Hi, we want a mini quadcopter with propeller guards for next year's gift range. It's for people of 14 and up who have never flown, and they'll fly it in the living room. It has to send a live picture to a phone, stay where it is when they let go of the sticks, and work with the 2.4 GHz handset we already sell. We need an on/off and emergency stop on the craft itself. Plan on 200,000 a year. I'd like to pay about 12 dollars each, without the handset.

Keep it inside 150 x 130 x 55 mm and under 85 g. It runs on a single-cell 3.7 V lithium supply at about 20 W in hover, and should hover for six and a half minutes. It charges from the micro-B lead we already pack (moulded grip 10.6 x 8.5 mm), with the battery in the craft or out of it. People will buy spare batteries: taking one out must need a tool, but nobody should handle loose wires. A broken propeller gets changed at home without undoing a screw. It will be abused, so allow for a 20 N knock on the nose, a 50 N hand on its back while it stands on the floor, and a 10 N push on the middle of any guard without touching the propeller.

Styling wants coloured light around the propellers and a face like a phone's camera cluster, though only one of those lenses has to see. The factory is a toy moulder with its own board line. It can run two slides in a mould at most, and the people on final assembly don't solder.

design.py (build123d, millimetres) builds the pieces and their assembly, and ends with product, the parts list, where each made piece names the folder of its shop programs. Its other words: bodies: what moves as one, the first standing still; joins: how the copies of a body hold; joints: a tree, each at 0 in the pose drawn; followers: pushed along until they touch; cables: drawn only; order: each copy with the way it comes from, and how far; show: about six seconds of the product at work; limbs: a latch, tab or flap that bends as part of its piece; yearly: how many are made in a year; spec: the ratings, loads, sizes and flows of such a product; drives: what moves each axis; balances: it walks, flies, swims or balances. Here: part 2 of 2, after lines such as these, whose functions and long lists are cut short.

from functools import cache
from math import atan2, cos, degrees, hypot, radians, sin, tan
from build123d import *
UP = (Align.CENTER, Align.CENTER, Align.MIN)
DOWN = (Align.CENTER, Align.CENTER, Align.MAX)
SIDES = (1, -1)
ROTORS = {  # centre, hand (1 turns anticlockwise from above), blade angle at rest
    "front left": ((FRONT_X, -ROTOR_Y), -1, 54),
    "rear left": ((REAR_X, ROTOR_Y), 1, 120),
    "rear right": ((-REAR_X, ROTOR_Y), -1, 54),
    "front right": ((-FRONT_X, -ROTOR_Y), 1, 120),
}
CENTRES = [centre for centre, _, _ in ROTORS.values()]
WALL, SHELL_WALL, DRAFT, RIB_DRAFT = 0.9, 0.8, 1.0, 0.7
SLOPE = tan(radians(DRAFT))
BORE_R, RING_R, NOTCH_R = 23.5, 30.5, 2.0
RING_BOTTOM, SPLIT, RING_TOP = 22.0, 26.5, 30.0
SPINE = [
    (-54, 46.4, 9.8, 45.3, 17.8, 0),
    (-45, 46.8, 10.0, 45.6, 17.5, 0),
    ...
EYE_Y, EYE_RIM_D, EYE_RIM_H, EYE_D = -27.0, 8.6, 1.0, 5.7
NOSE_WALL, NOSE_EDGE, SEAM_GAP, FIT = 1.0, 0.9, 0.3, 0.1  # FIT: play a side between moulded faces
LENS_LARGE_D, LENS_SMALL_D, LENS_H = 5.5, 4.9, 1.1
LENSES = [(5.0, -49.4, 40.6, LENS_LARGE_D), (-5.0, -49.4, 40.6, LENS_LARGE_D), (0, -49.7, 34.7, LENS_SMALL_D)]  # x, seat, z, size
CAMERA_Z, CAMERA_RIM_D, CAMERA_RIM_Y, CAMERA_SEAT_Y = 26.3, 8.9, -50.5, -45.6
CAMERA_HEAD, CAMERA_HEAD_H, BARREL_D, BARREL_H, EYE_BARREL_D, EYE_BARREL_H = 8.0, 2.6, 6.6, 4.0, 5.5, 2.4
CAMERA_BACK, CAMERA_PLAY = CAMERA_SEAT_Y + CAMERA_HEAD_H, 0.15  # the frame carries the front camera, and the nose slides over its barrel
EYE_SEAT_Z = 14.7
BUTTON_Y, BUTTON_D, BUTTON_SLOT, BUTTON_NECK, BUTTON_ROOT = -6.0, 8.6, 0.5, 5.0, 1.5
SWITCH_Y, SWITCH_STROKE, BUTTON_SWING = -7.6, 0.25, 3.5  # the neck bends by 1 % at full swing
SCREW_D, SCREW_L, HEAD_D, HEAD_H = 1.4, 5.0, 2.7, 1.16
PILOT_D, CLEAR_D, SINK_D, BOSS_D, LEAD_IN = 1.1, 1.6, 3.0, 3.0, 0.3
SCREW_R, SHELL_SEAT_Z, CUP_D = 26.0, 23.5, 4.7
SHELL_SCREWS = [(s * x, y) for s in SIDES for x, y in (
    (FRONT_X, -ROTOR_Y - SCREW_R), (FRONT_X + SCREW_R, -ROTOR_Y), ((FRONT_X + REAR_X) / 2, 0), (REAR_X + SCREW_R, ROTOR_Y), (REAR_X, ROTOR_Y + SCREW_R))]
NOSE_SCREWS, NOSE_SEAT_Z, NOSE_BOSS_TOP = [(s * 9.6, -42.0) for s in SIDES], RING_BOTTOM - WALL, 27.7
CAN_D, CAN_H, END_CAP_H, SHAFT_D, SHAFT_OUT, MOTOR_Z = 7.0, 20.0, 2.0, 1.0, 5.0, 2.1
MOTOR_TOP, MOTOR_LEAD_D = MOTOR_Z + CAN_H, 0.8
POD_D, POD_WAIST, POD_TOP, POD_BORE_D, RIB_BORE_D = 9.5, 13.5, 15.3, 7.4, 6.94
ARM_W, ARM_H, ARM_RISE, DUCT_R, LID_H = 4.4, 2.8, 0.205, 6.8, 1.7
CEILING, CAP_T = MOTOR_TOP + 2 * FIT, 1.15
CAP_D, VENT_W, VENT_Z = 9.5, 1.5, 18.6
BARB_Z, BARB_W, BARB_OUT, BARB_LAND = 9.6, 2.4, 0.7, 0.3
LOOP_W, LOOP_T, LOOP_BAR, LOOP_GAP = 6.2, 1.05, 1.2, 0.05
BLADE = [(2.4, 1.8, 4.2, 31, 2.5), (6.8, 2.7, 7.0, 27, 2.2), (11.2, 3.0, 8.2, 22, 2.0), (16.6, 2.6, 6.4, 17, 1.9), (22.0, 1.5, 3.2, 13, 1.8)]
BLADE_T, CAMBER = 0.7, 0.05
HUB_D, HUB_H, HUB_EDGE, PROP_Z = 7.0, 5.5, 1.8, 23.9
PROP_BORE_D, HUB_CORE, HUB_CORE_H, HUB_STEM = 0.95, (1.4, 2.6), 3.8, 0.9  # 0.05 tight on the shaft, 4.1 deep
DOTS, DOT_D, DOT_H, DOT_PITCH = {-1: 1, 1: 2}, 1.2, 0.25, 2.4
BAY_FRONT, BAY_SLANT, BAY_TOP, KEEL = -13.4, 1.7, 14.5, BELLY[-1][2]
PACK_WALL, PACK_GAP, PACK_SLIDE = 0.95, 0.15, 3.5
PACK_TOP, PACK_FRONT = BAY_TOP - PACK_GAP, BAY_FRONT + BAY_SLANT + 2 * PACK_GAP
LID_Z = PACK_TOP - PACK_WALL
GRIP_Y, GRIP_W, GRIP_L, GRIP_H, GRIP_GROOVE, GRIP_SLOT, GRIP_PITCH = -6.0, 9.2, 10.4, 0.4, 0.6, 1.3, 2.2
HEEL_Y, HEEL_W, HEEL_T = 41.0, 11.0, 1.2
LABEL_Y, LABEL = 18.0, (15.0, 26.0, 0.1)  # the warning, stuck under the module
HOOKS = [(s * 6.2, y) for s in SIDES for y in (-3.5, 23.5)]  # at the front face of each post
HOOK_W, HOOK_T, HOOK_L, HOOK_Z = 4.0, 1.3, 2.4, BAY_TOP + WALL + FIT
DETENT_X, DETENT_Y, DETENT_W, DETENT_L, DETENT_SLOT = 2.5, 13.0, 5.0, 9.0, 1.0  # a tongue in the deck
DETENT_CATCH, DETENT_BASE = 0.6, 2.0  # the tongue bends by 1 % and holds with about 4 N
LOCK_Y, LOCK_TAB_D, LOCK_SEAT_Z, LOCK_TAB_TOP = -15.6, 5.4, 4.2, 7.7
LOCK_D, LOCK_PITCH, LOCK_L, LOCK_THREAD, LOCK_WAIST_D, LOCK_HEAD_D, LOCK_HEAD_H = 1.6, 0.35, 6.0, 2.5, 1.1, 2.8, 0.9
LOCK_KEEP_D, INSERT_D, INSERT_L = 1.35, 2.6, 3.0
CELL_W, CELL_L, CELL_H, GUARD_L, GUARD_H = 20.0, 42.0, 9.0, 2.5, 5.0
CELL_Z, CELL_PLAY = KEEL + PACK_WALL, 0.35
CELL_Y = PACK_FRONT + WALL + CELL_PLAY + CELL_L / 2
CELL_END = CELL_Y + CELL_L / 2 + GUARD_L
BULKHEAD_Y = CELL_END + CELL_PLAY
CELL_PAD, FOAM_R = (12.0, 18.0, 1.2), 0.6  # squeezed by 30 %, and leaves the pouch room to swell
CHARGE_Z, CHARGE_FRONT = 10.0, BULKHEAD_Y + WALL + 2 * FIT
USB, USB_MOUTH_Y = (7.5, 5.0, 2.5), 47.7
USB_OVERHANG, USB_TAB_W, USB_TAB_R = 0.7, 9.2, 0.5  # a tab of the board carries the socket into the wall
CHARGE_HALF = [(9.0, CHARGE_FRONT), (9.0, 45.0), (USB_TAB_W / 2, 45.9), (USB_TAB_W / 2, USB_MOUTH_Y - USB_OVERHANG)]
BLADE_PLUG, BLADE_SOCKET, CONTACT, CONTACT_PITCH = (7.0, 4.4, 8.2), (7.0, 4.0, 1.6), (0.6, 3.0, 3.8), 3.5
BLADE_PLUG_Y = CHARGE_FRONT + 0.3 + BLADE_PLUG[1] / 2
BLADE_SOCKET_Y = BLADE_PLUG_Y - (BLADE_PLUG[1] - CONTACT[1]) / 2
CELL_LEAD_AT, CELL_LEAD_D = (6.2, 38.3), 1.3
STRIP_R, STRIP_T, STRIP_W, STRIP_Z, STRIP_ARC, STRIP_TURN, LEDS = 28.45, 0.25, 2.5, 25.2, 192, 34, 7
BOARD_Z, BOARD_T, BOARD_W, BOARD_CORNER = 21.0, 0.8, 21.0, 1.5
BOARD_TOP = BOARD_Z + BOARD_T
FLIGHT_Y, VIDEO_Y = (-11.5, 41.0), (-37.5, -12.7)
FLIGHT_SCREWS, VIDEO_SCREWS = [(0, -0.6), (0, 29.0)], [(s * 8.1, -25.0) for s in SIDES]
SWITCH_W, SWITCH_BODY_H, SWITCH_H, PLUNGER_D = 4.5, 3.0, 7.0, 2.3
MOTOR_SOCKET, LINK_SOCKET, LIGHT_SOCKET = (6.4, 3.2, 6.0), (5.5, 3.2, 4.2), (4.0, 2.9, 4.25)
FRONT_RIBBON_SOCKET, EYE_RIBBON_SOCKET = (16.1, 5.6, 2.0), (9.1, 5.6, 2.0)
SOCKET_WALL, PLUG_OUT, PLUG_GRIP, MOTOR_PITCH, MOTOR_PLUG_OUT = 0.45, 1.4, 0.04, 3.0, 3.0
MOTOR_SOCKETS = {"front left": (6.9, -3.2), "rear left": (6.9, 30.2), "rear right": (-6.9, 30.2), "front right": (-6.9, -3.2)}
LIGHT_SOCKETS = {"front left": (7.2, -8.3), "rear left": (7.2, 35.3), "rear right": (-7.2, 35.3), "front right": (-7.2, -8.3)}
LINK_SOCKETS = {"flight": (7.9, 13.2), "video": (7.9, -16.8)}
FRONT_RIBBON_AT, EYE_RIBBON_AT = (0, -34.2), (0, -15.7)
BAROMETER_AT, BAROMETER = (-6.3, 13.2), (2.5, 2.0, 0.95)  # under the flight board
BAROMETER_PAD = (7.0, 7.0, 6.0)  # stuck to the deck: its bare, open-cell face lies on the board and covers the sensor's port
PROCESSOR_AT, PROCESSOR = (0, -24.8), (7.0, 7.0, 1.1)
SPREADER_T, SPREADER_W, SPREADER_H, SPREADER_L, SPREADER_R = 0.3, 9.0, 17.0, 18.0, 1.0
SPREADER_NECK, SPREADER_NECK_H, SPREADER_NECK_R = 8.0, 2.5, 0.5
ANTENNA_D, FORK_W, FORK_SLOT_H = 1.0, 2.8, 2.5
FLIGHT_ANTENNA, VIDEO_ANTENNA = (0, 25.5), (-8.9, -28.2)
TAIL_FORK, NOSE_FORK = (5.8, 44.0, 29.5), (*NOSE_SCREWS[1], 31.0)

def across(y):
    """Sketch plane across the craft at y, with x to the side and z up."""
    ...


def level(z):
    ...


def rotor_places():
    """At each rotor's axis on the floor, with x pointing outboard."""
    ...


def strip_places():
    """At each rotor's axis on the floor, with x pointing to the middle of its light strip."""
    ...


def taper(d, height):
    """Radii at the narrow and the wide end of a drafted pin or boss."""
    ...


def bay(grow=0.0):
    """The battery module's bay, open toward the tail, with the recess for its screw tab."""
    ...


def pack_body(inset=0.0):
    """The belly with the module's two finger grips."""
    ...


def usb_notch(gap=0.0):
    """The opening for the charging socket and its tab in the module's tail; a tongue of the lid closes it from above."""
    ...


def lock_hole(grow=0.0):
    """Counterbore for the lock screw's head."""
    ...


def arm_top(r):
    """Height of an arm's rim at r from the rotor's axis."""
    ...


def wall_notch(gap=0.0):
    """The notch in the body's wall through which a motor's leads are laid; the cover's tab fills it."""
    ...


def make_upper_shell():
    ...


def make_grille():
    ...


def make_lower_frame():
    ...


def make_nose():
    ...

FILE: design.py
@cache
def make_battery_case():
    with BuildPart() as fittings:  # the lid lies on their tops
        with BuildSketch(level(LID_Z)):  # front wall, bulkhead behind the cell, and ribs that centre the cell and the board
            with Locations((0, PACK_FRONT), (0, BULKHEAD_Y)):
                Rectangle(30, WALL, align=(Align.CENTER, Align.MIN))
            with Locations(*[(s * (CELL_W / 2 + CELL_PLAY + 2.1), CELL_Y + t * CELL_L / 3.5) for s in SIDES for t in (-1, 0, 1)]):
                Rectangle(4, WALL)
            with Locations(*[(s * (CHARGE_HALF[0][0] + 2 * FIT + 2), CELL_LEAD_AT[1] + 4) for s in SIDES]):
                Rectangle(4, WALL)
        extrude(amount=KEEL - LID_Z, taper=-0.55)
        with BuildSketch(level(CHARGE_Z)):  # ledges under the board
            with Locations(*[(s * (CHARGE_HALF[0][0] - 0.7), BULKHEAD_Y + WALL / 2) for s in SIDES]):
                Rectangle(WALL, 13, align=(Align.CENTER, Align.MIN))
        extrude(amount=KEEL - CHARGE_Z, taper=-0.55)
        with BuildSketch(level(CELL_Z + 1.3)):  # notches for the cell's leads
            with Locations(*[(s * CELL_LEAD_AT[0], BULKHEAD_Y) for s in SIDES]):
                Rectangle(CELL_LEAD_D + 0.5, 4)
        extrude(amount=CELL_H, taper=-DRAFT, mode=Mode.SUBTRACT)
        with Locations((0, LOCK_Y, KEEL)):  # screw tab, tied to the front wall
            Cone(*taper(LOCK_TAB_D - 0.4, LOCK_TAB_TOP - KEEL)[::-1], LOCK_TAB_TOP - KEEL, align=UP)
        with BuildSketch(level(LOCK_TAB_TOP - 0.5)):
            with Locations((0, LOCK_Y)):
                Rectangle(1.5, PACK_FRONT + WALL / 2 - LOCK_Y, align=(Align.CENTER, Align.MIN))
        extrude(amount=KEEL - LOCK_TAB_TOP, taper=-RIB_DRAFT)
        add(pack_body(PACK_WALL / 2), mode=Mode.INTERSECT)
    with BuildPart() as case:
        add(pack_body())
        add(pack_body(PACK_WALL), mode=Mode.SUBTRACT)
        add(fittings.part)
        add(bay(-PACK_GAP), mode=Mode.INTERSECT)
        add(usb_notch(FIT), mode=Mode.SUBTRACT)
        # Lock screw: counterbore, a narrow hole that keeps it, and a pocket into which its thread drops
        add(lock_hole(), mode=Mode.SUBTRACT)
        with Locations((0, LOCK_Y, LOCK_TAB_TOP)):
            Cylinder(LOCK_KEEP_D / 2, LOCK_L, align=DOWN, mode=Mode.SUBTRACT)
            Cylinder(LOCK_D / 2 + 2 * FIT, LOCK_THREAD + FIT, align=DOWN, mode=Mode.SUBTRACT)
        # Ribbed thumb grip: a groove on three sides, a ramp in front, three slots
        with BuildSketch(level(KEEL)):
            with Locations((0, GRIP_Y + 1)):
                RectangleRounded(GRIP_W + 2 * GRIP_GROOVE, GRIP_L + 2 * GRIP_GROOVE - 2, 1.2)
        extrude(amount=GRIP_H / 2, mode=Mode.SUBTRACT)
        with BuildSketch(Plane.YZ):
            front, back = GRIP_Y - GRIP_L / 2, GRIP_Y + GRIP_L / 2
            Polygon((front, KEEL + GRIP_H), (front, KEEL), (front + 2, KEEL - GRIP_H), (back, KEEL - GRIP_H), (back, KEEL + GRIP_H), align=None)
        extrude(amount=GRIP_W / 2, both=True)
        with BuildSketch(level(KEEL)):
            with Locations((0, GRIP_Y + 1.3)):
                with GridLocations(1, GRIP_PITCH, 1, 3):
                    RectangleRounded(GRIP_W - 1.8, GRIP_SLOT, 0.4)
        extrude(amount=-GRIP_H, mode=Mode.SUBTRACT)
        # Heel, on which the tail stands
        with BuildSketch():
            with Locations((0, HEEL_Y)):
                RectangleRounded(HEEL_W, HEEL_T, 0.4)
        extrude(amount=KEEL + 0.2, taper=-2)
    return case.part


@cache
def hook_windows(grow=0.0):
    """The openings in the lid through which the mould reaches the undersides of the hooks."""
    with BuildPart() as body:
        with BuildSketch(level(HOOK_Z + grow)):
            with Locations(*[(x, y + grow) for x, y in HOOKS]):
                Rectangle(HOOK_W + 0.2, HOOK_L + 0.3, align=(Align.CENTER, Align.MAX))
        extrude(amount=LID_Z - HOOK_Z - 0.5)
    return body.part


@cache
def make_battery_lid():
    # Lies inside the case's rim, on its walls and ribs
    with BuildPart() as lid:
        add(pack_body(PACK_WALL + FIT))
        with BuildPart():
            add(usb_notch())
            add(pack_body(), mode=Mode.INTERSECT)
        with Locations((0, PACK_FRONT, LID_Z)):
            Box(40, 70, PACK_WALL, align=(Align.CENTER, Align.MIN, Align.MIN), mode=Mode.INTERSECT)
        add(hook_windows(), mode=Mode.SUBTRACT)
        for x, y in HOOKS:
            with BuildSketch(Plane.YZ.offset(x)):
                tip, top = y - HOOK_L, HOOK_Z + HOOK_T
                Polygon((y, LID_Z), (y + HOOK_T, LID_Z), (y + HOOK_T, top - LEAD_IN), (y + HOOK_T - LEAD_IN, top), (tip, top), (tip, HOOK_Z + 0.4), (tip + 0.7, HOOK_Z), (y, HOOK_Z), align=None)
            extrude(amount=HOOK_W / 2, both=True)
        with BuildSketch(level(LID_Z)):  # holes for the plug and the detent's tooth
            with Locations((0, BLADE_PLUG_Y)):
                Rectangle(BLADE_PLUG[0] + 2 * FIT, BLADE_PLUG[1] + 2 * FIT)
            with Locations((DETENT_X, DETENT_Y - DETENT_BASE / 2 + PACK_GAP - 0.05)):
                Rectangle(DETENT_W - 0.4, DETENT_BASE + 0.4, align=(Align.CENTER, Align.MIN))
        extrude(amount=PACK_WALL, mode=Mode.SUBTRACT)
        with BuildSketch(level(LID_Z)):  # two ribs hold the board down on its ledges
            with Locations(*[(s * (CHARGE_HALF[0][0] - 0.7), CELL_LEAD_AT[1]) for s in SIDES]):
                Rectangle(PACK_WALL + 2 * FIT, 3)
        extrude(amount=CHARGE_Z + BOARD_T - LID_Z, taper=RIB_DRAFT)
    return lid.part


@cache
def make_motor_cover():
    top, loop_x = CEILING + CAP_T, POD_D / 2 + LOOP_GAP
    with BuildPart() as tab:
        add(wall_notch())
        with Locations((0, 0, POD_TOP)):
            Cone(BORE_R + WALL + 0.4, BORE_R + WALL + 0.25, SPLIT - POD_TOP + 1, align=UP, mode=Mode.INTERSECT)
            Cone(BORE_R - 0.05, BORE_R + 0.1, SPLIT - POD_TOP + 1, align=UP, mode=Mode.SUBTRACT)
    with BuildPart() as cover:
        # Cap over the motor, with a hood toward the arm
        with Locations((0, 0, POD_TOP)):
            Cone(CAP_D / 2, CAP_D / 2 - 0.09, top - POD_TOP, align=UP)
        fillet(cover.edges().sort_by(Axis.Z)[-1], 0.7)
        with BuildSketch(level(POD_TOP)):
            RectangleRounded(DUCT_R, ARM_W, 0.8, align=(Align.MAX, Align.CENTER))
        extrude(amount=5, taper=6)
        # Round-backed lid of the arm
        along = Vector(-1, 0, ARM_RISE)
        with BuildSketch(Plane.YZ.offset(-DUCT_R + 0.8)):
            with BuildLine():
                rim = POD_TOP - 0.8 * ARM_RISE
                arch = ThreePointArc((-ARM_W / 2 + 0.01, rim), (0, rim + LID_H), (ARM_W / 2 - 0.01, rim))
                Line(arch @ 0, arch @ 1)
            make_face()
        extrude(amount=(BORE_R + 0.4 - DUCT_R + 0.8) * along.length, dir=along.normalized())
        split(bisect_by=level(POD_TOP))
        add(tab.part)
        # Loop that snaps over the pod's barb
        with BuildPart():
            foot, lean = BARB_Z - FIT - LOOP_BAR, 0.06
            with BuildSketch(Plane.XZ):
                Polygon((loop_x + lean + LEAD_IN, foot), (loop_x + LOOP_T + 2 * lean, foot), (loop_x + LOOP_T, POD_TOP + 0.3), (CAP_D / 2 - 1, POD_TOP + 2.6), (CAP_D / 2 - 1, POD_TOP),
                        (loop_x, POD_TOP), (loop_x + lean, foot + 2 * LEAD_IN), align=None)
            extrude(amount=LOOP_W, both=True)
            with BuildSketch(level(foot)):
                Rectangle(2 * POD_D, LOOP_W)
            extrude(amount=top - foot, taper=0.55, mode=Mode.INTERSECT)
            with BuildSketch(level(BARB_Z - FIT)):
                with Locations((loop_x - 0.01, 0)):
                    Rectangle(2, BARB_W + 0.3, align=(Align.MIN, Align.CENTER))
            extrude(amount=top - BARB_Z, taper=-0.7, mode=Mode.SUBTRACT)
        # Room for the can, hole for the shaft, three vents
        with BuildSketch(Plane.XZ):
            r = POD_BORE_D / 2
            Polygon((0, POD_TOP - 1), (r + 0.1, POD_TOP - 1), (r + 0.1, POD_TOP), (r, POD_TOP + LEAD_IN), (CAN_D / 2 + FIT, CEILING), (2, CEILING), (2, top), (0, top), align=None)
        revolve(axis=Axis.Z, mode=Mode.SUBTRACT)
        for angle in (-90, 0, 90):
            with BuildSketch(Plane.YZ.rotated((0, 0, angle)).offset(CAN_D / 2 - 0.3)):
                with Locations((0, VENT_Z)):
                    Circle(VENT_W / 2)
                    Trapezoid(VENT_W, 6, 90 + DRAFT, align=(Align.CENTER, Align.MIN))
            extrude(amount=2.5, mode=Mode.SUBTRACT)
    return cover.part


def chord_line(row, hand):
    """Leading edge, middle and trailing edge of a blade's section, as y and z."""
    _, ahead, chord, pitch, high = row
    run, rise = (chord - BLADE_T) * cos(radians(pitch)), (chord - BLADE_T) * sin(radians(pitch))
    lead = ahead - BLADE_T / 2
    return [(hand * lead, high + rise / 2), (hand * (lead - run / 2), high + CAMBER * chord), (hand * (lead - run), high - rise / 2)]


@cache
def make_propeller(hand):
    """Two blades on a domed hub. Hand 1 turns anticlockwise from above."""
    with BuildPart() as blade:
        for row in BLADE:
            with BuildSketch(Plane.YZ.offset(row[0])):
                with BuildLine(mode=Mode.PRIVATE):
                    camber = ThreePointArc(*chord_line(row, hand))
                SlotArc(camber, BLADE_T)
        loft()
        with Locations((BLADE[1][0], *chord_line(BLADE[1], hand)[1])):
            with GridLocations(DOT_PITCH, 1, DOTS[hand], 1):
                Cylinder(DOT_D / 2, BLADE_T / 2 + 2 * DOT_H, align=DOWN)
    with BuildPart() as propeller:
        Cone(HUB_D / 2, HUB_D / 2 - HUB_H * SLOPE, HUB_H, align=UP, rotation=(0, 0, 90))
        fillet(propeller.edges().sort_by(Axis.Z)[-1], HUB_EDGE)
        with PolarLocations(0, 2):
            add(blade.part)
        inner, outer = HUB_CORE
        Cone(inner - HUB_STEM * SLOPE, inner, HUB_STEM, align=DOWN)
        with BuildSketch(Plane.XZ):
            Polygon((inner, 0), (outer, 0), (outer - 0.1, HUB_CORE_H), (inner + 0.1, HUB_CORE_H), align=None)
            depth, r = MOTOR_TOP + SHAFT_OUT - PROP_Z, PROP_BORE_D / 2
            Polygon((0, -HUB_STEM), (r + LEAD_IN, -HUB_STEM), (r, LEAD_IN - HUB_STEM), (r, depth), (0, depth), align=None)
        revolve(axis=Axis.Z, mode=Mode.SUBTRACT)
    return propeller.part


def make_propeller_anticlockwise():
    return make_propeller(1)


def make_propeller_clockwise():
    return make_propeller(-1)

def lens(d):
    """A dummy lens: rim, sunk cone and a small dome."""
    with BuildPart() as body:
        with BuildSketch(Plane.XZ):
            r, rim = d / 2, LENS_H + 0.25
            Polygon((0, 0), (r, 0), (r, rim), (r - 0.6, rim), (r / 2, LENS_H), (0, LENS_H), align=None)
        revolve(axis=Axis.Z)
        with Locations((0, 0, LENS_H)):
            Cylinder(r / 2 - 0.2, 0.35, align=UP)
        fillet(body.edges().sort_by(Axis.Z)[-1], 0.3)
    return body.part


def make_large_lens():
    return lens(LENS_LARGE_D)


def make_small_lens():
    return lens(LENS_SMALL_D)


# ---------------------------------------------------------------- boards

def board(span, screws):
    with BuildPart() as body:
        with BuildSketch():
            with Locations((0, sum(span) / 2)):
                RectangleRounded(BOARD_W, span[1] - span[0], BOARD_CORNER)
            with Locations(*screws):
                Circle(CLEAR_D / 2, mode=Mode.SUBTRACT)
        extrude(amount=BOARD_T)
    return body.part


def make_flight_board():
    return board(FLIGHT_Y, FLIGHT_SCREWS)


def make_video_board():
    return board(VIDEO_Y, VIDEO_SCREWS)


def charge_outline():
    with BuildSketch() as outline:
        Polygon(*CHARGE_HALF, *[(-x, y) for x, y in CHARGE_HALF[::-1]], align=None)
        fillet(outline.vertices().group_by(Axis.Y)[-2], USB_TAB_R)
    return outline.sketch


def make_charge_board():
    with BuildPart() as body:
        extrude(charge_outline(), amount=BOARD_T)
    return body.part


def make_heat_spreader():
    """A channel with two wide wings, which stands on the video processor."""
    with BuildPart() as spreader:
        with BuildSketch(Plane.XZ):
            for inset, mode in ((0, Mode.ADD), (SPREADER_T, Mode.SUBTRACT)):
                with Locations((0, inset)):
                    RectangleRounded(SPREADER_W - 2 * inset, 3 * SPREADER_H, 2 * SPREADER_T - inset, align=(Align.CENTER, Align.MIN), mode=mode)
        extrude(amount=SPREADER_L, both=True)
        with BuildSketch(Plane.YZ) as side:
            Rectangle(SPREADER_NECK, SPREADER_H, align=(Align.CENTER, Align.MIN))
            with Locations((0, SPREADER_H)):
                RectangleRounded(SPREADER_L, SPREADER_H - SPREADER_NECK_H, SPREADER_R, align=(Align.CENTER, Align.MAX))
            fillet(side.vertices().group_by(Axis.Y)[1].sort_by(Axis.X)[1:3], SPREADER_NECK_R)
        extrude(amount=SPREADER_W, both=True, mode=Mode.INTERSECT)
    return spreader.part


def foam(size):
    length, width, thickness = size
    with BuildPart() as pad:
        with BuildSketch():
            RectangleRounded(length, width, FOAM_R)
        extrude(amount=thickness)
    return pad.part


def make_barometer_pad():
    return foam(BAROMETER_PAD)


def make_cell_pad():
    return foam(CELL_PAD)


# ---------------------------------------------------------------- bought pieces

def make_screw(length):
    with BuildPart() as screw:
        with BuildSketch(Plane.XZ):
            Polygon((0, -length), (0.15, -length), (SCREW_D / 2, 0.8 * SCREW_D - length), (SCREW_D / 2, 0), (HEAD_D / 2, 0), (HEAD_D / 2, 0.65), (0.95, HEAD_H), (0, HEAD_H), align=None)
        revolve(axis=Axis.Z)
        with Locations((0, 0, HEAD_H)):
            with PolarLocations(0, 2, angular_range=180):
                Box(1.4, 0.3, 0.6, align=DOWN, mode=Mode.SUBTRACT)
    return screw.part


def make_lock_screw():
    with BuildPart() as screw:
        with BuildSketch(Plane.XZ):
            r, waist, head, thread = LOCK_D / 2, LOCK_WAIST_D / 2, LOCK_HEAD_D / 2, LOCK_THREAD - LOCK_L
            Polygon((0, -LOCK_L), (r - 0.2, -LOCK_L), (r, 0.2 - LOCK_L), (r, thread), (waist, thread), (waist, 0), (head, 0), (head, LOCK_HEAD_H - 0.3), (head - 0.3, LOCK_HEAD_H), (0, LOCK_HEAD_H), align=None)
        revolve(axis=Axis.Z)
        with Locations((0, 0, LOCK_HEAD_H)):
            with PolarLocations(0, 2, angular_range=180):
                Box(1.6, 0.3, 0.6, align=DOWN, mode=Mode.SUBTRACT)
    return screw.part


def make_insert():
    with BuildPart() as insert:
        Cylinder(INSERT_D / 2, INSERT_L, align=DOWN)
        Cylinder(LOCK_D / 2, INSERT_L, align=DOWN, mode=Mode.SUBTRACT)
    return insert.part


def make_warning_label():
    with BuildPart() as label:
        with BuildSketch():
            RectangleRounded(LABEL[0], LABEL[1], 1)
        extrude(amount=-LABEL[2])
    return label.part


def make_motor_can():
    with BuildPart() as can:
        with Locations((0, 0, END_CAP_H)):
            Cylinder(CAN_D / 2, CAN_H - END_CAP_H, align=UP)
        chamfer(can.edges().sort_by(Axis.Z)[-1], 0.2)
        with Locations((0, 0, CAN_H)):
            Cylinder(1.5, 0.5, align=UP)
        Cylinder(SHAFT_D / 2 + 0.02, CAN_H + 1, align=UP, mode=Mode.SUBTRACT)
    return can.part


def make_motor_end_cap():
    with BuildPart() as cap:
        Cylinder(CAN_D / 2 - 0.05, END_CAP_H, align=UP)
        chamfer(cap.edges().sort_by(Axis.Z)[0], LEAD_IN)
    return cap.part


def make_motor_shaft():
    with BuildPart() as shaft:
        with Locations((0, 0, END_CAP_H)):
            Cylinder(SHAFT_D / 2, CAN_H + SHAFT_OUT - END_CAP_H, align=UP)
        chamfer(shaft.edges().sort_by(Axis.Z)[-1], 0.1)
    return shaft.part


def make_camera(d, length):
    """Square sensor head below z = 0, lens barrel above."""
    with BuildPart() as camera:
        Box(CAMERA_HEAD, CAMERA_HEAD, CAMERA_HEAD_H, align=DOWN)
        with BuildSketch(Plane.XZ):
            Polygon((0, 0), (d / 2, 0), (d / 2, length), (d / 2 - 0.6, length), (d / 4, length - 0.6), (0, length - 0.6), align=None)
        revolve(axis=Axis.Z)
        with Locations((0, 0, length - 0.6)):
            Cylinder(d / 4 - 0.2, 0.35, align=UP)
    return camera.part


def make_cell():
    with BuildPart() as cell:
        Box(CELL_W, CELL_L, CELL_H, align=UP)
        fillet(cell.edges().filter_by(Axis.Y), 2.2)
        with Locations((0, CELL_L / 2, 1)):
            Box(CELL_W - 2, GUARD_L, GUARD_H, align=(Align.CENTER, Align.MIN, Align.MIN))
    return cell.part


def make_chip(size):
    with BuildPart() as chip:
        Box(*size, align=UP)
    return chip.part


def make_usb_socket():
    """USB micro-B, 6.9 x 1.85 inside; its mouth lies at y = 0 and faces aft."""
    with BuildPart() as socket:
        width, length, height = USB
        Box(width, length, height, align=(Align.CENTER, Align.MAX, Align.MIN))
        with BuildSketch(across(0)):
            half = [(2.7, 0.3), (3.45, 1.05), (3.45, 2.15)]
            Polygon(*half, *[(-x, z) for x, z in half[::-1]], align=None)
            with Locations((0, 1.55)):
                Rectangle(5.0, 0.6, mode=Mode.SUBTRACT)
        extrude(amount=3.5, mode=Mode.SUBTRACT)
    return socket.part


def make_blade_socket():
    """The craft's half of the battery connector: two blades on a base."""
    with BuildPart() as socket:
        Box(*BLADE_SOCKET, align=UP)
        with Locations(*[(s * CONTACT_PITCH / 2, 0, BLADE_SOCKET[2]) for s in SIDES]):
            Box(*CONTACT, align=UP)
    return socket.part


def make_blade_plug():
    """The module's half: its live contacts lie deep in two slots, which open forward with a lead-in."""
    width, length, height = BLADE_PLUG
    with BuildPart() as plug:
        Box(width, length, height, align=UP)
        with BuildSketch(level(height)):
            slot = (CONTACT[0] - PLUG_GRIP) / 2
            half = [(slot + 0.5, 0), (slot, 0.6), (slot, CONTACT[1] + 0.4)]
            with Locations(*[(s * CONTACT_PITCH / 2, -length / 2) for s in SIDES]):
                Polygon(*half, *[(-x, y) for x, y in half[::-1]], align=None)
        extrude(amount=-CONTACT[2], mode=Mode.SUBTRACT)
    return plug.part


def make_light_strip():
    with BuildPart() as strip:
        with BuildSketch(Plane.XZ.rotated((0, 0, -STRIP_ARC / 2))):
            with Locations((STRIP_R, 0)):
                Rectangle(STRIP_T, STRIP_W, align=(Align.MIN, Align.MIN))
        revolve(axis=Axis.Z, revolution_arc=STRIP_ARC)
        with Locations((0, 0, STRIP_W / 2)):
            with PolarLocations(STRIP_R + STRIP_T / 2, LEDS, start_angle=8 - STRIP_ARC / 2, angular_range=STRIP_ARC - 16, endpoint=True):
                Box(0.55, 1.6, 0.8, align=(Align.MIN, Align.CENTER, Align.CENTER))
    return strip.part


def make_socket(size):
    """A shrouded header; the slot in one long wall keys its plug."""
    length, width, height = size
    with BuildPart() as socket:
        Box(length, width, height, align=UP)
        with Locations((0, 0, height)):
            Box(length - 2 * SOCKET_WALL, width - 2 * SOCKET_WALL, height - 1.2, align=DOWN, mode=Mode.SUBTRACT)
        with Locations((0, width / 2, height)):
            Box(length / 3, 2 * SOCKET_WALL, height / 2, align=DOWN, mode=Mode.SUBTRACT)
    return socket.part


def make_plug(size, out=PLUG_OUT):
    """The plug as it sits in a socket of that size."""
    length, width, height = size
    with BuildPart() as plug:
        with Locations((0, 0, height)):
            Box(length - 2 * SOCKET_WALL + PLUG_GRIP, width - 2 * SOCKET_WALL, height - 1.2, align=DOWN)
            Box(length, width - 2 * SOCKET_WALL, out, align=UP)
        with Locations((0, width / 2 - SOCKET_WALL, height)):
            Box(length / 3 - 0.2, 2 * SOCKET_WALL, height / 2 - 0.2, align=DOWN)
    return plug.part


def make_ribbon_socket(size):
    """Its mouth faces -y."""
    length, width, height = size
    with BuildPart() as socket:
        Box(length, width, height, align=UP)
        with Locations((0, -width / 2, height / 2)):
            Box(length - 3.4, 2, 0.5, mode=Mode.SUBTRACT)
    return socket.part


def make_switch_body():
    with BuildPart() as body:
        Box(SWITCH_W, SWITCH_W, SWITCH_BODY_H, align=UP)
        with Locations((0, 0, 1.2 - SWITCH_STROKE)):
            Cylinder(PLUNGER_D / 2 + 0.04, SWITCH_BODY_H, align=UP, mode=Mode.SUBTRACT)
    return body.part


def make_switch_plunger():
    with BuildPart() as plunger:
        with Locations((0, 0, 1.2)):
            Cylinder(PLUNGER_D / 2, SWITCH_H - 1.2, align=UP)
    return plunger.part


# ---------------------------------------------------------------- assembly

FLIPPED = Rot(0, 180, 0)
FORWARD = Rot(90, 0, 0)


def on_board(at):
    return Pos(*at, BOARD_TOP)


def under_board(at):
    return Pos(*at, BOARD_Z) * FLIPPED


def propeller_places(hand):
    return [Location((*centre, PROP_Z), angle) for centre, way, angle in ROTORS.values() if way == hand]


if __name__ == "__main__":
    motor_places = [Pos(x, y, MOTOR_Z) for x, y in CENTRES]
    motor_plug_places = [on_board(at) * Rot(Z=180 if at[0] > 0 else 0) for at in MOTOR_SOCKETS.values()]
    on_charge_board = Pos(Z=CHARGE_Z + BOARD_T)
    can, end_cap, shaft, cover, strip = make_motor_can(), make_motor_end_cap(), make_motor_shaft(), make_motor_cover(), make_light_strip()
    screw, large_lens = make_screw(SCREW_L), make_large_lens()
    motor_socket, light_socket, link_socket = (make_socket(size) for size in (MOTOR_SOCKET, LIGHT_SOCKET, LINK_SOCKET))
    motor_plug, light_plug, link_plug = make_plug(MOTOR_SOCKET, MOTOR_PLUG_OUT), make_plug(LIGHT_SOCKET), make_plug(LINK_SOCKET)
    assembly = Compound(children=[
        make_lower_frame(),  # Lower frame-1
        make_upper_shell(),  # Upper shell-1
        make_nose(),  # Nose-1
        *[place * make_grille() for place in rotor_places()],  # Grille
        *[place * cover for place in rotor_places()],  # Motor cover
        *[place * can for place in motor_places],  # Motor can
        *[place * end_cap for place in motor_places],  # Motor end cap
        *[place * shaft for place in motor_places],  # Motor shaft
        *[place * make_propeller_clockwise() for place in propeller_places(-1)],  # Propeller clockwise
        *[place * make_propeller_anticlockwise() for place in propeller_places(1)],  # Propeller anticlockwise
        *[Pos(spot[:3]) * FORWARD * large_lens for spot in LENSES[:2]],  # Large lens
        Pos(LENSES[2][:3]) * FORWARD * make_small_lens(),  # Small lens-1
        Pos(0, CAMERA_SEAT_Y, CAMERA_Z) * FORWARD * make_camera(BARREL_D, BARREL_H),  # Front camera-1
        Pos(0, EYE_Y, EYE_SEAT_Z) * FLIPPED * make_camera(EYE_BARREL_D, EYE_BARREL_H),  # Bottom camera-1
        Pos(0, 0, BOARD_Z) * make_flight_board(),  # Flight board-1
        Pos(0, 0, BOARD_Z) * make_video_board(),  # Video board-1
        on_board(PROCESSOR_AT) * make_chip(PROCESSOR),  # Video processor-1
        on_board(PROCESSOR_AT) * Pos(Z=PROCESSOR[2]) * make_heat_spreader(),  # Heat spreader-1
        under_board(BAROMETER_AT) * make_chip(BAROMETER),  # Barometer-1
        Pos(*BAROMETER_AT, BAY_TOP + WALL) * make_barometer_pad(),  # Barometer pad-1
        on_board((0, SWITCH_Y)) * make_switch_body(),  # Switch body-1
        on_board((0, SWITCH_Y)) * make_switch_plunger(),  # Switch plunger-1
        *[place * motor_socket for place in motor_plug_places],  # Motor socket
        *[place * motor_plug for place in motor_plug_places],  # Motor plug
        *[on_board(at) * Rot(Z=0 if at[1] > 0 else 180) * light_socket for at in LIGHT_SOCKETS.values()],  # Light socket
        *[on_board(at) * Rot(Z=0 if at[1] > 0 else 180) * light_plug for at in LIGHT_SOCKETS.values()],  # Light plug
        *[on_board(at) * Rot(Z=90) * link_socket for at in LINK_SOCKETS.values()],  # Link socket
        *[on_board(at) * Rot(Z=90) * link_plug for at in LINK_SOCKETS.values()],  # Link plug
        on_board(FRONT_RIBBON_AT) * make_ribbon_socket(FRONT_RIBBON_SOCKET),  # Front ribbon socket-1
        on_board(EYE_RIBBON_AT) * Rot(Z=180) * make_ribbon_socket(EYE_RIBBON_SOCKET),  # Bottom ribbon socket-1
        under_board((0, BLADE_SOCKET_Y)) * make_blade_socket(),  # Battery socket-1
        make_battery_case(),  # Battery case-1
        make_battery_lid(),  # Battery lid-1
        Pos(0, LABEL_Y, KEEL) * make_warning_label(),  # Warning label-1
        Pos(0, CELL_Y, CELL_Z) * make_cell(),  # Battery-1
        Pos(0, CELL_Y, LID_Z - CELL_PAD[2]) * make_cell_pad(),  # Cell pad-1
        Pos(0, 0, CHARGE_Z) * make_charge_board(),  # Charge board-1
        on_charge_board * Pos(0, BLADE_PLUG_Y) * make_blade_plug(),  # Battery plug-1
        on_charge_board * Pos(0, USB_MOUTH_Y) * make_usb_socket(),  # USB socket-1
        *[place * Pos(Z=STRIP_Z) * strip for place in strip_places()],  # Light strip
        *[Pos(x, y, SHELL_SEAT_Z) * FLIPPED * screw for x, y in SHELL_SCREWS],  # Shell screw
        *[Pos(x, y, NOSE_SEAT_Z) * FLIPPED * screw for x, y in NOSE_SCREWS],  # Nose screw
        *[on_board(at) * screw for at in FLIGHT_SCREWS + VIDEO_SCREWS],  # Board screw
        Pos(0, LOCK_Y, LOCK_TAB_TOP) * FLIPPED * make_insert(),  # Insert-1
        Pos(0, LOCK_Y, LOCK_SEAT_Z) * FLIPPED * make_lock_screw(),  # Lock screw-1
    ])


# ---------------------------------------------------------------- wiring

ABOVE, BELOW, AFT, AHEAD = [0, 0, 1], [0, 0, -1], [0, 1, 0], [0, -1, 0]
PLUG_TOP, MOTOR_PLUG_TOP = BOARD_TOP + LINK_SOCKET[2] + PLUG_OUT, BOARD_TOP + MOTOR_SOCKET[2] + MOTOR_PLUG_OUT


def cable(d, colour, *points):
    return {"d": d, "finish": f"{colour} plastic", "through": [["frame", list(at), list(way)] for at, way in points]}


def motor_lead(name, pole, colour):
    """26 AWG: from under the end cap up the pod's duct, along the arm, through the wall and round the board's edge to the plug."""
    (x, y), _, _ = ROTORS[name]
    s, (plug_x, plug_y), lane = (1 if x > 0 else -1), MOTOR_SOCKETS[name], y + (MOTOR_LEAD_D / 2 + 0.05) * pole
    inward, duct, floor = (-s, 0, ARM_RISE), POD_D / 2, WALL + MOTOR_LEAD_D / 2 + FIT
    in_arm = lambda r: ((x - s * r, lane, arm_top(r) - 0.9), inward)
    way = [((x - s * 0.9, lane, MOTOR_Z), (-s, 0, -0.8)), ((x - s * (duct - 2.4), lane, floor), (-s, 0, 0)), ((x - s * duct, lane, floor + 2.4), ABOVE),
           ((x - s * duct, lane, POD_TOP - 3.2), ABOVE), in_arm(DUCT_R + 0.8), in_arm(BORE_R + 1)]
    edge, pin = s * (BOARD_W / 2 + 0.7), plug_x - s * pole * MOTOR_PITCH / 2
    if y < 0:
        way += [((s * (BOARD_W / 2 - 0.3), lane + 2.8, BOARD_Z - 2), AFT), ((edge, lane + 8, BOARD_TOP), (0, 0.6, 1)), ((edge, plug_y - 10 - pole, MOTOR_PLUG_TOP - 2), (0, 1, 0.9))]
    else:
        way += [((s * (BOARD_W / 2 - 1.3), lane - 2.8, BOARD_Z - 2), AHEAD), ((edge, lane - 9, BOARD_TOP), ABOVE), ((pin + s, plug_y - 8, MOTOR_PLUG_TOP), (-0.3 * s, 1, 1))]
    return cable(MOTOR_LEAD_D, colour, *way, ((pin, plug_y - 2.8, MOTOR_PLUG_TOP + 2.8), AFT), ((pin, plug_y, MOTOR_PLUG_TOP), BELOW))


def light_lead(name, pole, colour):
    """From the strip's end along the ring's channel into the body."""
    (x, y), _, _ = ROTORS[name]
    s, t, (plug_x, plug_y) = (1 if x > 0 else -1), (1 if y > 0 else -1), LIGHT_SOCKETS[name]
    z, pin = STRIP_Z + STRIP_W / 2 + 0.5 * pole, plug_x - 0.5 * pole * t

    def in_ring(angle, r, high):
        a = radians(angle)
        return (x + s * r * cos(a), y + t * r * sin(a), high), (-s * sin(a), t * cos(a), 0)

    end = STRIP_TURN + STRIP_ARC / 2
    way = [in_ring(end, STRIP_R + STRIP_T, z), in_ring(end + 17, STRIP_R, z + 0.3)]
    if y < 0:
        way.append(((s * (BOARD_W / 2 + 0.9), y, z + 3.5), AFT))
    else:
        way.append(((s * (BOARD_W / 2 - 1), plug_y + 5.3, z + 0.7), (-s, -0.5, 0.4)))
    return cable(0.5, colour, *way, ((pin, plug_y + t * 2.2, PLUG_TOP + 2.2), (0, -t, 0)), ((pin, plug_y, PLUG_TOP), BELOW))


def link_lead(pin, colour):
    (x0, y0), (x1, y1) = LINK_SOCKETS.values()
    return cable(0.6, colour, ((x0, y0 + 1.25 * pin, PLUG_TOP), ABOVE), ((x0 - 2 + 0.7 * pin, (y0 + y1) / 2, MOTOR_PLUG_TOP + 6), AHEAD), ((x1, y1 + 1.25 * pin, PLUG_TOP), BELOW))


def cell_lead(pole, colour):
    """20 AWG, inside the module: from the protection board through the bulkhead and up into the charge board."""
    x, y = pole * CELL_LEAD_AT[0], CELL_LEAD_AT[1]
    return cable(CELL_LEAD_D, colour, ((x, CELL_END, CHARGE_Z - (y - CELL_END)), AFT), ((x, y, CHARGE_Z), ABOVE))


def ribbon(*points):
    """A flat cable in the middle plane, by y, z and its heading in degrees from aft toward up."""
    return cable(0.15, "#b8741a", *[((0, y, z), (0, cos(radians(a)), sin(radians(a)))) for y, z, a in points])


def ribbons():
    """Both cameras and the video board are fast in the open frame when the ribbons are plugged in."""
    mouth, high = FRONT_RIBBON_AT[1] - FRONT_RIBBON_SOCKET[1] / 2, BOARD_TOP + FRONT_RIBBON_SOCKET[2] / 2
    front = ribbon((CAMERA_BACK, CAMERA_Z + 3, 20), (mouth - 1.5, high + 9, 0), (mouth + 1.2, high + 6.3, -90), (mouth - 1.5, high + 3.6, 180),
                   (mouth - 2.6, high + 3.4, 195), (mouth - 4.2, high + 1.7, -90), (mouth - 2.5, high, 0), (mouth + 0.5, high, 0))
    back, mouth, gap = EYE_Y + CAMERA_HEAD / 2, EYE_RIBBON_AT[1] + EYE_RIBBON_SOCKET[1] / 2, (VIDEO_Y[1] + FLIGHT_Y[0]) / 2
    bottom = ribbon((back, EYE_SEAT_Z + 2, 0), (back + 5, EYE_SEAT_Z - 0.5, 0), (gap - 2, BOARD_Z - 4, 50), (gap, BOARD_Z, 90), (gap, BOARD_TOP + 0.2, 90),
                    (mouth, high, 180), (mouth - 0.5, high, 180))
    return [front, bottom]


def antennas():
    """Quarter waves at 2.4 GHz. The receiver's lies aft in the tail, the Wi-Fi's stands up in the nose, 94 mm from tip to tip."""
    in_fork = lambda at, aft=0: (at[0], at[1] + aft, at[2] - FORK_SLOT_H + ANTENNA_D / 2)
    (x0, y0), (x1, y1) = FLIGHT_ANTENNA, VIDEO_ANTENNA
    x, y, z = in_fork(NOSE_FORK)
    receiver = cable(ANTENNA_D, "white", ((x0, y0, BOARD_TOP), ABOVE), ((x0 + 1, y0 + 6.5, BOARD_TOP + 10), AFT), (in_fork(TAIL_FORK, -1), AFT), (in_fork(TAIL_FORK, 2.5), AFT))
    wifi = cable(ANTENNA_D, "grey", ((x1, y1, BOARD_TOP), ABOVE), ((x, y1 - 6, z), AHEAD), ((x, y - 0.5, z), AHEAD), ((x + 1, y - 4, z + 4), (0.2, 0, 1)), ((x + 2.5, y - 4, z + 10), (0.2, 0, 1)))
    return [receiver, wifi]


def copies(name, count):
    return [f"{name}-{k + 1}" for k in range(count)]


def put(names, way, travel):
    return {"put": names, "from": way, "travel": travel}


# ---------------------------------------------------------------- product

# Two clockwise motors (red and blue leads) and two anticlockwise (white and black) stand under one name
MOTOR = "coreless brushed motor 720, 7 x 20 mm, 1 mm shaft, 3.7 V 10 W, 0.36 ohm, 65000 rpm"
SWITCH = "tactile switch PTS647, 4.5 x 4.5 x 7 mm, 1.8 N, 12 V 50 mA"
PROPELLERS = ["Propeller clockwise-1", "Propeller anticlockwise-1", "Propeller clockwise-2", "Propeller anticlockwise-2"]
NUMBERED = list(enumerate(ROTORS, 1))
ON_FLIGHT_BOARD, UNDER_FLIGHT_BOARD = [*copies("Motor socket", 4), *copies("Light socket", 4), "Link socket-1"], ["Barometer-1", "Battery socket-1"]
ON_VIDEO_BOARD = ["Video processor-1", "Link socket-2", "Front ribbon socket-1", "Bottom ribbon socket-1"]
ON_CHARGE_BOARD = ["Battery plug-1", "USB socket-1"]
# Estimated, with 0.54 mN m/A, 60 milliohms in the module and 50 in each motor's circuit: hover at 29000 rpm and 1 mN m;
# full thrust is 1.7 times the weight on a full cell, 1.44 times at 3.7 V and 1.33 times at 3.5 V. The winding is assumed
RATED_TORQUE, PEAK_TORQUE, TOP_SPEED = 0.0012, 0.0035, 35000 * 6  # N m, N m at the 6.5 A limit, degrees a second under load
WHITE, BLACK = "#f2f2f2 plastic", "#161616 plastic"


def spin(turns, yaw=0.0, pitch=0.0):
    """All four rotors, each its own way; yaw speeds one diagonal, pitch the rear pair."""
    return {name: hand * 360 * (turns + yaw * hand + pitch * (y > 0)) for name, ((_, y), hand, _) in ROTORS.items()}


product = {
    "name": "Mini camera quadcopter with ring guards",
    "yearly": 200000,
    "pieces": {
        "Lower frame": {"folder": "lower_frame", "material": "ABS", "finish": WHITE},
        "Upper shell": {"folder": "upper_shell", "material": "PP", "finish": WHITE},
        "Nose": {"folder": "nose", "material": "ABS", "finish": WHITE},
        "Grille": {"folder": "grille", "material": "ABS", "finish": WHITE},
        "Battery case": {"folder": "battery_case", "material": "ABS", "finish": WHITE},
        "Battery lid": {"folder": "battery_lid", "material": "ABS", "finish": WHITE},
        "Motor cover": {"folder": "motor_cover", "material": "ABS", "finish": WHITE},
        "Propeller clockwise": {"folder": "propeller_clockwise", "material": "PP", "finish": BLACK},
        "Propeller anticlockwise": {"folder": "propeller_anticlockwise", "material": "PP", "finish": BLACK},
        "Large lens": {"folder": "large_lens", "material": "acrylic", "finish": "#05060c plastic"},
        "Small lens": {"folder": "small_lens", "material": "acrylic", "finish": "#05060c plastic"},
        "Flight board": {"folder": "flight_board", "material": "FR4", "finish": "green plastic"},
        "Video board": {"folder": "video_board", "material": "FR4", "finish": "black plastic"},
        "Charge board": {"folder": "charge_board", "material": "FR4", "finish": "green plastic"},
        "Heat spreader": {"folder": "heat_spreader", "material": "aluminium 1050-H14", "finish": "aluminium"},
        "Barometer pad": {"folder": "barometer_pad", "material": "foam", "finish": "dark grey foam"},
        "Cell pad": {"folder": "cell_pad", "material": "foam", "finish": "dark grey foam"},
        "Motor can": {"bought": MOTOR, "material": "steel", "finish": "nickel", "grams": 3.0},
        "Motor end cap": {"bought": MOTOR, "material": "PA6", "finish": BLACK, "grams": 0.15},
        "Motor shaft": {"bought": MOTOR, "material": "steel", "finish": "steel", "grams": 0.14},
        "Front camera": {"bought": "camera module OV2640, 2 MP with its own JPEG encoder, 8 x 8 mm, 24-way ribbon, 2.8 V 0.14 W", "material": "PC", "finish": "#05060c plastic", "grams": 0.6},
        "Bottom camera": {"bought": "camera module VGA, read at 160 x 120 for optical flow, 8 x 8 mm, 10-way ribbon, 2.8 V 0.06 W", "material": "PC", "finish": "#05060c plastic", "grams": 0.4},
        "Video processor": {"bought": "Wi-Fi processor ESP32-PICO-V3-02 with 8 MB flash and 2 MB PSRAM, LGA 7 x 7 mm, 3.3 V 0.8 W", "material": "PA6", "finish": BLACK, "grams": 0.12},
        "Battery": {"bought": "lithium polymer cell 902042, 3.7 V 600 mAh 25C, with protection board (charge and discharge limits, 18 A cut-off) and thermistor", "material": "aluminium", "finish": "aluminium", "grams": 16},
        "Light strip": {"bought": "flexible LED strip 2.5 mm, 7 blue LEDs, 3.7 V 0.13 W", "material": "PET", "finish": "#40c8ff plastic", "grams": 0.2},
        "Barometer": {"bought": "pressure sensor BMP280, LGA 2.0 x 2.5 mm, 2.8 V", "material": "steel", "finish": "nickel", "grams": 0.01},
        "Switch body": {"bought": SWITCH, "material": "PA6", "finish": BLACK, "grams": 0.12},
        "Switch plunger": {"bought": SWITCH, "material": "PA6", "finish": BLACK, "grams": 0.03},
        "Motor socket": {"bought": "board connector BT2.0, two 1 mm pins, 9 A", "material": "PA6", "finish": "white plastic", "grams": 0.15},
        "Motor plug": {"bought": "cable connector BT2.0, two 1 mm contacts, 9 A", "material": "PA6", "finish": "white plastic", "grams": 0.1},
        "Light socket": {"bought": "board connector JST SH BM02B, 2 pins, 1.0 pitch, 1 A", "material": "PA6", "finish": "ivory plastic", "grams": 0.06},
        "Light plug": {"bought": "cable connector JST SH, 2 pins, 1.0 pitch, 1 A", "material": "PA6", "finish": "ivory plastic", "grams": 0.03},
        "Link socket": {"bought": "board connector PicoBlade 53047, 3 pins, 1.25 pitch, 1 A", "material": "PA6", "finish": "ivory plastic", "grams": 0.08},
        "Link plug": {"bought": "cable connector PicoBlade 51021, 3 pins, 1.25 pitch, 1 A", "material": "PA6", "finish": "ivory plastic", "grams": 0.05},
        "Battery socket": {"bought": "battery blade header, 2 blades, 3.5 pitch, 20 A", "material": "PA6", "finish": BLACK, "grams": 0.2},
        "Battery plug": {"bought": "battery blade receptacle, 2 ways, 3.5 pitch, side entry, 20 A", "material": "PA6", "finish": BLACK, "grams": 0.35},
        "USB socket": {"bought": "USB micro-B socket 105017, 5 V 1.8 A", "material": "stainless steel 304", "finish": "nickel", "grams": 0.2},
        "Front ribbon socket": {"bought": "FPC connector FH12, 24 ways, 0.5 pitch", "material": "PA6", "finish": "ivory plastic", "grams": 0.25},
        "Bottom ribbon socket": {"bought": "FPC connector FH12, 10 ways, 0.5 pitch", "material": "PA6", "finish": "ivory plastic", "grams": 0.14},
        **{f"{place} screw": {"bought": "TAPPING 1.4x5"} for place in ("Shell", "Nose", "Board")},
        "Warning label": {"bought": "printed polyester label 15 x 26 mm, reads STOP PROPELLERS BEFORE REACHING UNDERNEATH", "material": "PET", "finish": "yellow plastic", "grams": 0.05},
        "Insert": {"bought": "INSERT M1.6x3"},
        "Lock screw": {"bought": "captive screw M1.6 x 6 with a waisted shank", "material": "steel", "finish": "nickel", "grams": 0.1,
                       "threads": [{"male": True, "d": LOCK_D, "pitch": LOCK_PITCH, "from": [0, 0, LOCK_THREAD - LOCK_L], "to": [0, 0, -LOCK_L]}]},
    },
    "bodies": {
        "frame": ["Lower frame-1"],
        **{f"{name} rotor": [f"Motor shaft-{k}", PROPELLERS[k - 1]] for k, name in NUMBERED},
        "plunger": ["Switch plunger-1"],
    },
    "joins": [
        *[[f"Motor can-{k}", "Lower frame-1", "press"] for k, _ in NUMBERED],
        *[[f"Motor cover-{k}", "Lower frame-1", "snap"] for k, _ in NUMBERED],
        *[[f"Grille-{k}", "Upper shell-1", "snap"] for k, _ in NUMBERED],
        *[[PROPELLERS[k - 1], f"Motor shaft-{k}", "press"] for k, _ in NUMBERED],
        *[[part, "Lower frame-1", "glue"] for part in (*copies("Light strip", 4), "Front camera-1", "Bottom camera-1", "Barometer pad-1")],
        *[[optic, "Nose-1", "glue"] for optic in (*copies("Large lens", 2), "Small lens-1")],
        ["Insert-1", "Lower frame-1", "press"],  # set with heat
        ["Heat spreader-1", "Video processor-1", "glue"],  # thermal adhesive
        ["Battery-1", "Battery case-1", "glue"],  # double-sided tape
        ["Cell pad-1", "Battery lid-1", "glue"],
        ["Warning label-1", "Battery case-1", "glue"],
        ["Battery lid-1", "Battery case-1", "weld"],  # ultrasonic; drawn as welded, with its energy directors melted down
        ["Battery lid-1", "Lower frame-1", "snap"],  # the deck's detent
        *[[part, "Flight board-1", "solder"] for part in (*ON_FLIGHT_BOARD, *UNDER_FLIGHT_BOARD, "Switch body-1")],
        *[[part, "Video board-1", "solder"] for part in ON_VIDEO_BOARD],
        *[[part, "Charge board-1", "solder"] for part in ON_CHARGE_BOARD],
        *[[f"{kind} plug-{k + 1}", f"{kind} socket-{k + 1}", "press"] for kind, count in (("Motor", 4), ("Light", 4), ("Link", 2)) for k in range(count)],
    ],
    "joints": [
        *[{"name": name, "type": "hinge", "on": "frame", "moves": f"{name} rotor", "at": [*centre, PROP_Z], "axis": ABOVE} for name, (centre, _, _) in ROTORS.items()],
        {"name": "switch", "type": "slide", "on": "frame", "moves": "plunger", "at": [0, SWITCH_Y, BOARD_TOP], "axis": ABOVE, "range": [-SWITCH_STROKE, 0]},
    ],
    "limbs": [{"name": "button", "of": "Upper shell-1", "at": [0, BUTTON_ROOT, SPINE[6][1] - SHELL_WALL / 2], "axis": [1, 0, 0], "range": [0, BUTTON_SWING],
               "box": [[-BUTTON_D / 2, BUTTON_Y - BUTTON_D / 2, SPLIT], [BUTTON_D / 2, BUTTON_ROOT, 48]]}],
    "followers": [{"joint": "switch", "between": ["Switch plunger-1", "button"], "toward": 1}],
    "drives": [{"joint": name, "by": [f"Motor can-{k}", f"Motor shaft-{k}"], "rated": RATED_TORQUE, "peak": PEAK_TORQUE, "speed": TOP_SPEED} for k, name in NUMBERED],
    "balances": True,

    # Rails:
    #   VBUS   5 V, 0.5 A from the USB socket to charger U1 on the module's charge board
    #   VBAT   cell, 3.7 V, through the blade connector (20 A) to the flight board: 5.5 A in hover, 13 A at full throttle on a full cell
    #   +2V8   regulator U4 on the flight board, 40 mA: controller U1, gyro U2, barometer U3, receiver U5, flip-flop U6;
    #          64 mA while the stop holds the gates down against four pins stuck high
    #   VCAM   VBAT switched by Q6 from an open-drain pin, 0.35 A, through the link lead to the video board;
    #          there a buck-boost converter holds 3.3 V down to 1.8 V at its inlet, and feeds the 2.8 and 1.2 V regulators
    # Loads and inputs:
    #   motors    1.8 A each in hover, 3.1 A at most at full throttle; low-side switches Q1 to Q4 with diodes D1 to D4, 9 A sockets J1 to J4
    #             plus (red or white) is pin 1 on each socket
    #             shunts R21 to R24 go to the controller, which holds each motor to 6.5 A and all four to 13 A, and stops them 0.2 s after a jam
    #   lights    35 mA each; low-side switch Q5, sockets J5 to J8, two leads each
    #   cameras   one ribbon each to the video board; the flow data come back on the link's third lead, and R29 and R30 divide its 3.3 V for the controller
    #   button    SW1 wakes the controller, and cuts all four motors when pressed in flight; there are no brakes or encoders
    #   stop      SW1 also sets flip-flop U6, which holds the gates of Q1 to Q4 down through Q7 to Q10; only a clock edge from the controller's start-up code, sent once SW1 is let go, clears it
    #             R31 to R34, 470 ohm, stand between the controller's pins and the gates, so that the pins can't override it
    "cables": [
        *[motor_lead(name, pole, colour) for name, (_, hand, _) in ROTORS.items() for pole, colour in zip(SIDES, ("red", "blue") if hand < 0 else ("white", "black"))],
        *[light_lead(name, pole, colour) for name in ROTORS for pole, colour in zip(SIDES, ("red", "black"))],
        *[link_lead(pin, colour) for pin, colour in ((-1, "red"), (0, "black"), (1, "yellow"))],
        *[cell_lead(pole, colour) for pole, colour in zip(SIDES, ("red", "black"))],
        *ribbons(),
        *antennas(),
    ],
    "order": [
        {"put": ["Lower frame-1"]},
        put(["Insert-1"], BELOW, 10),
        *[put([f"Motor can-{k}", f"Motor end cap-{k}", f"Motor shaft-{k}"], ABOVE, 30) for k, _ in NUMBERED],
        put(copies("Motor cover", 4), ABOVE, 22),
        put(["Front camera-1", "Bottom camera-1", "Barometer pad-1"], ABOVE, 20),
        {"group": "video", "steps": [
            {"put": ["Video board-1"]},
            put(ON_VIDEO_BOARD, ABOVE, 6)]},
        put(["@video"], ABOVE, 15),
        put(copies("Board screw", 4)[2:], ABOVE, 12),  # both ribbons are now plugged in and latched from above
        put(["Heat spreader-1"], ABOVE, 12),
        {"group": "flight", "steps": [
            {"put": ["Flight board-1"]},
            put(ON_FLIGHT_BOARD, ABOVE, 8),
            put(["Switch body-1", "Switch plunger-1"], ABOVE, 8),
            put(UNDER_FLIGHT_BOARD, BELOW, 8)]},
        put(["@flight"], ABOVE, 26),
        put(copies("Board screw", 2), ABOVE, 12),  # both antennas are now pressed into their forks
        put(copies("Light strip", 4), ABOVE, 6),
        put([*copies("Motor plug", 4), *copies("Light plug", 4), *copies("Link plug", 2)], ABOVE, 8),
        put(["Upper shell-1"], ABOVE, 20),
        put(copies("Shell screw", 10), BELOW, 10),
        {"group": "nose", "steps": [
            {"put": ["Nose-1"]},
            put([*copies("Large lens", 2), "Small lens-1"], AHEAD, 6)]},
        put(["@nose"], AHEAD, 36),
        put(copies("Nose screw", 2), BELOW, 10),
        put(PROPELLERS, ABOVE, 12),
        put(copies("Grille", 4), ABOVE, 8),
        {"group": "charger", "steps": [
            {"put": ["Charge board-1"]},
            put(ON_CHARGE_BOARD, ABOVE, 6)]},
        {"group": "lid", "steps": [
            {"put": ["Battery lid-1"]},
            put(["Cell pad-1"], BELOW, 6)]},
        {"group": "module", "steps": [
            {"put": ["Battery case-1"]},
            put(["Battery-1"], ABOVE, 14),
            put(["@charger"], ABOVE, 8),
            put(["@lid"], ABOVE, 12),
            put(["Warning label-1"], BELOW, 6)]},
        {"put": ["@module"], "path": [[0, PACK_SLIDE, 0], [0, 0, -22]]},
        put(["Lock screw-1"], BELOW, 10),
    ],
    "show": [
        {"move": {"button": BUTTON_SWING}, "seconds": 0.4},
        {"move": {"button": 0}, "light": True, "seconds": 0.4},
        {"move": spin(1.5), "seconds": 1.2},
        {"move": spin(6.5), "seconds": 1.6, "steady": True},
        {"move": spin(11, pitch=1), "seconds": 1.3, "steady": True},
        {"move": spin(15, yaw=1, pitch=1), "seconds": 1.3, "steady": True},
    ],
    "spec": {"size": [136, 116, 47.5], "grams": 70, "volts": 3.7, "watts": 20, "run_hours": 0.11,
             "loads": [{"on": "Upper shell-1", "newtons": 50, "way": BELOW, "at": [0, SPINE[7][0], SPINE[7][1]]},  # a hand on the back
                       {"on": "Nose-1", "newtons": 20, "way": AFT, "at": [0, CAMERA_RIM_Y, CAMERA_Z]},  # a knock
                       *[{"on": f"Motor can-{k}", "newtons": 0.32, "way": ABOVE} for k, _ in NUMBERED]]},  # full thrust
}
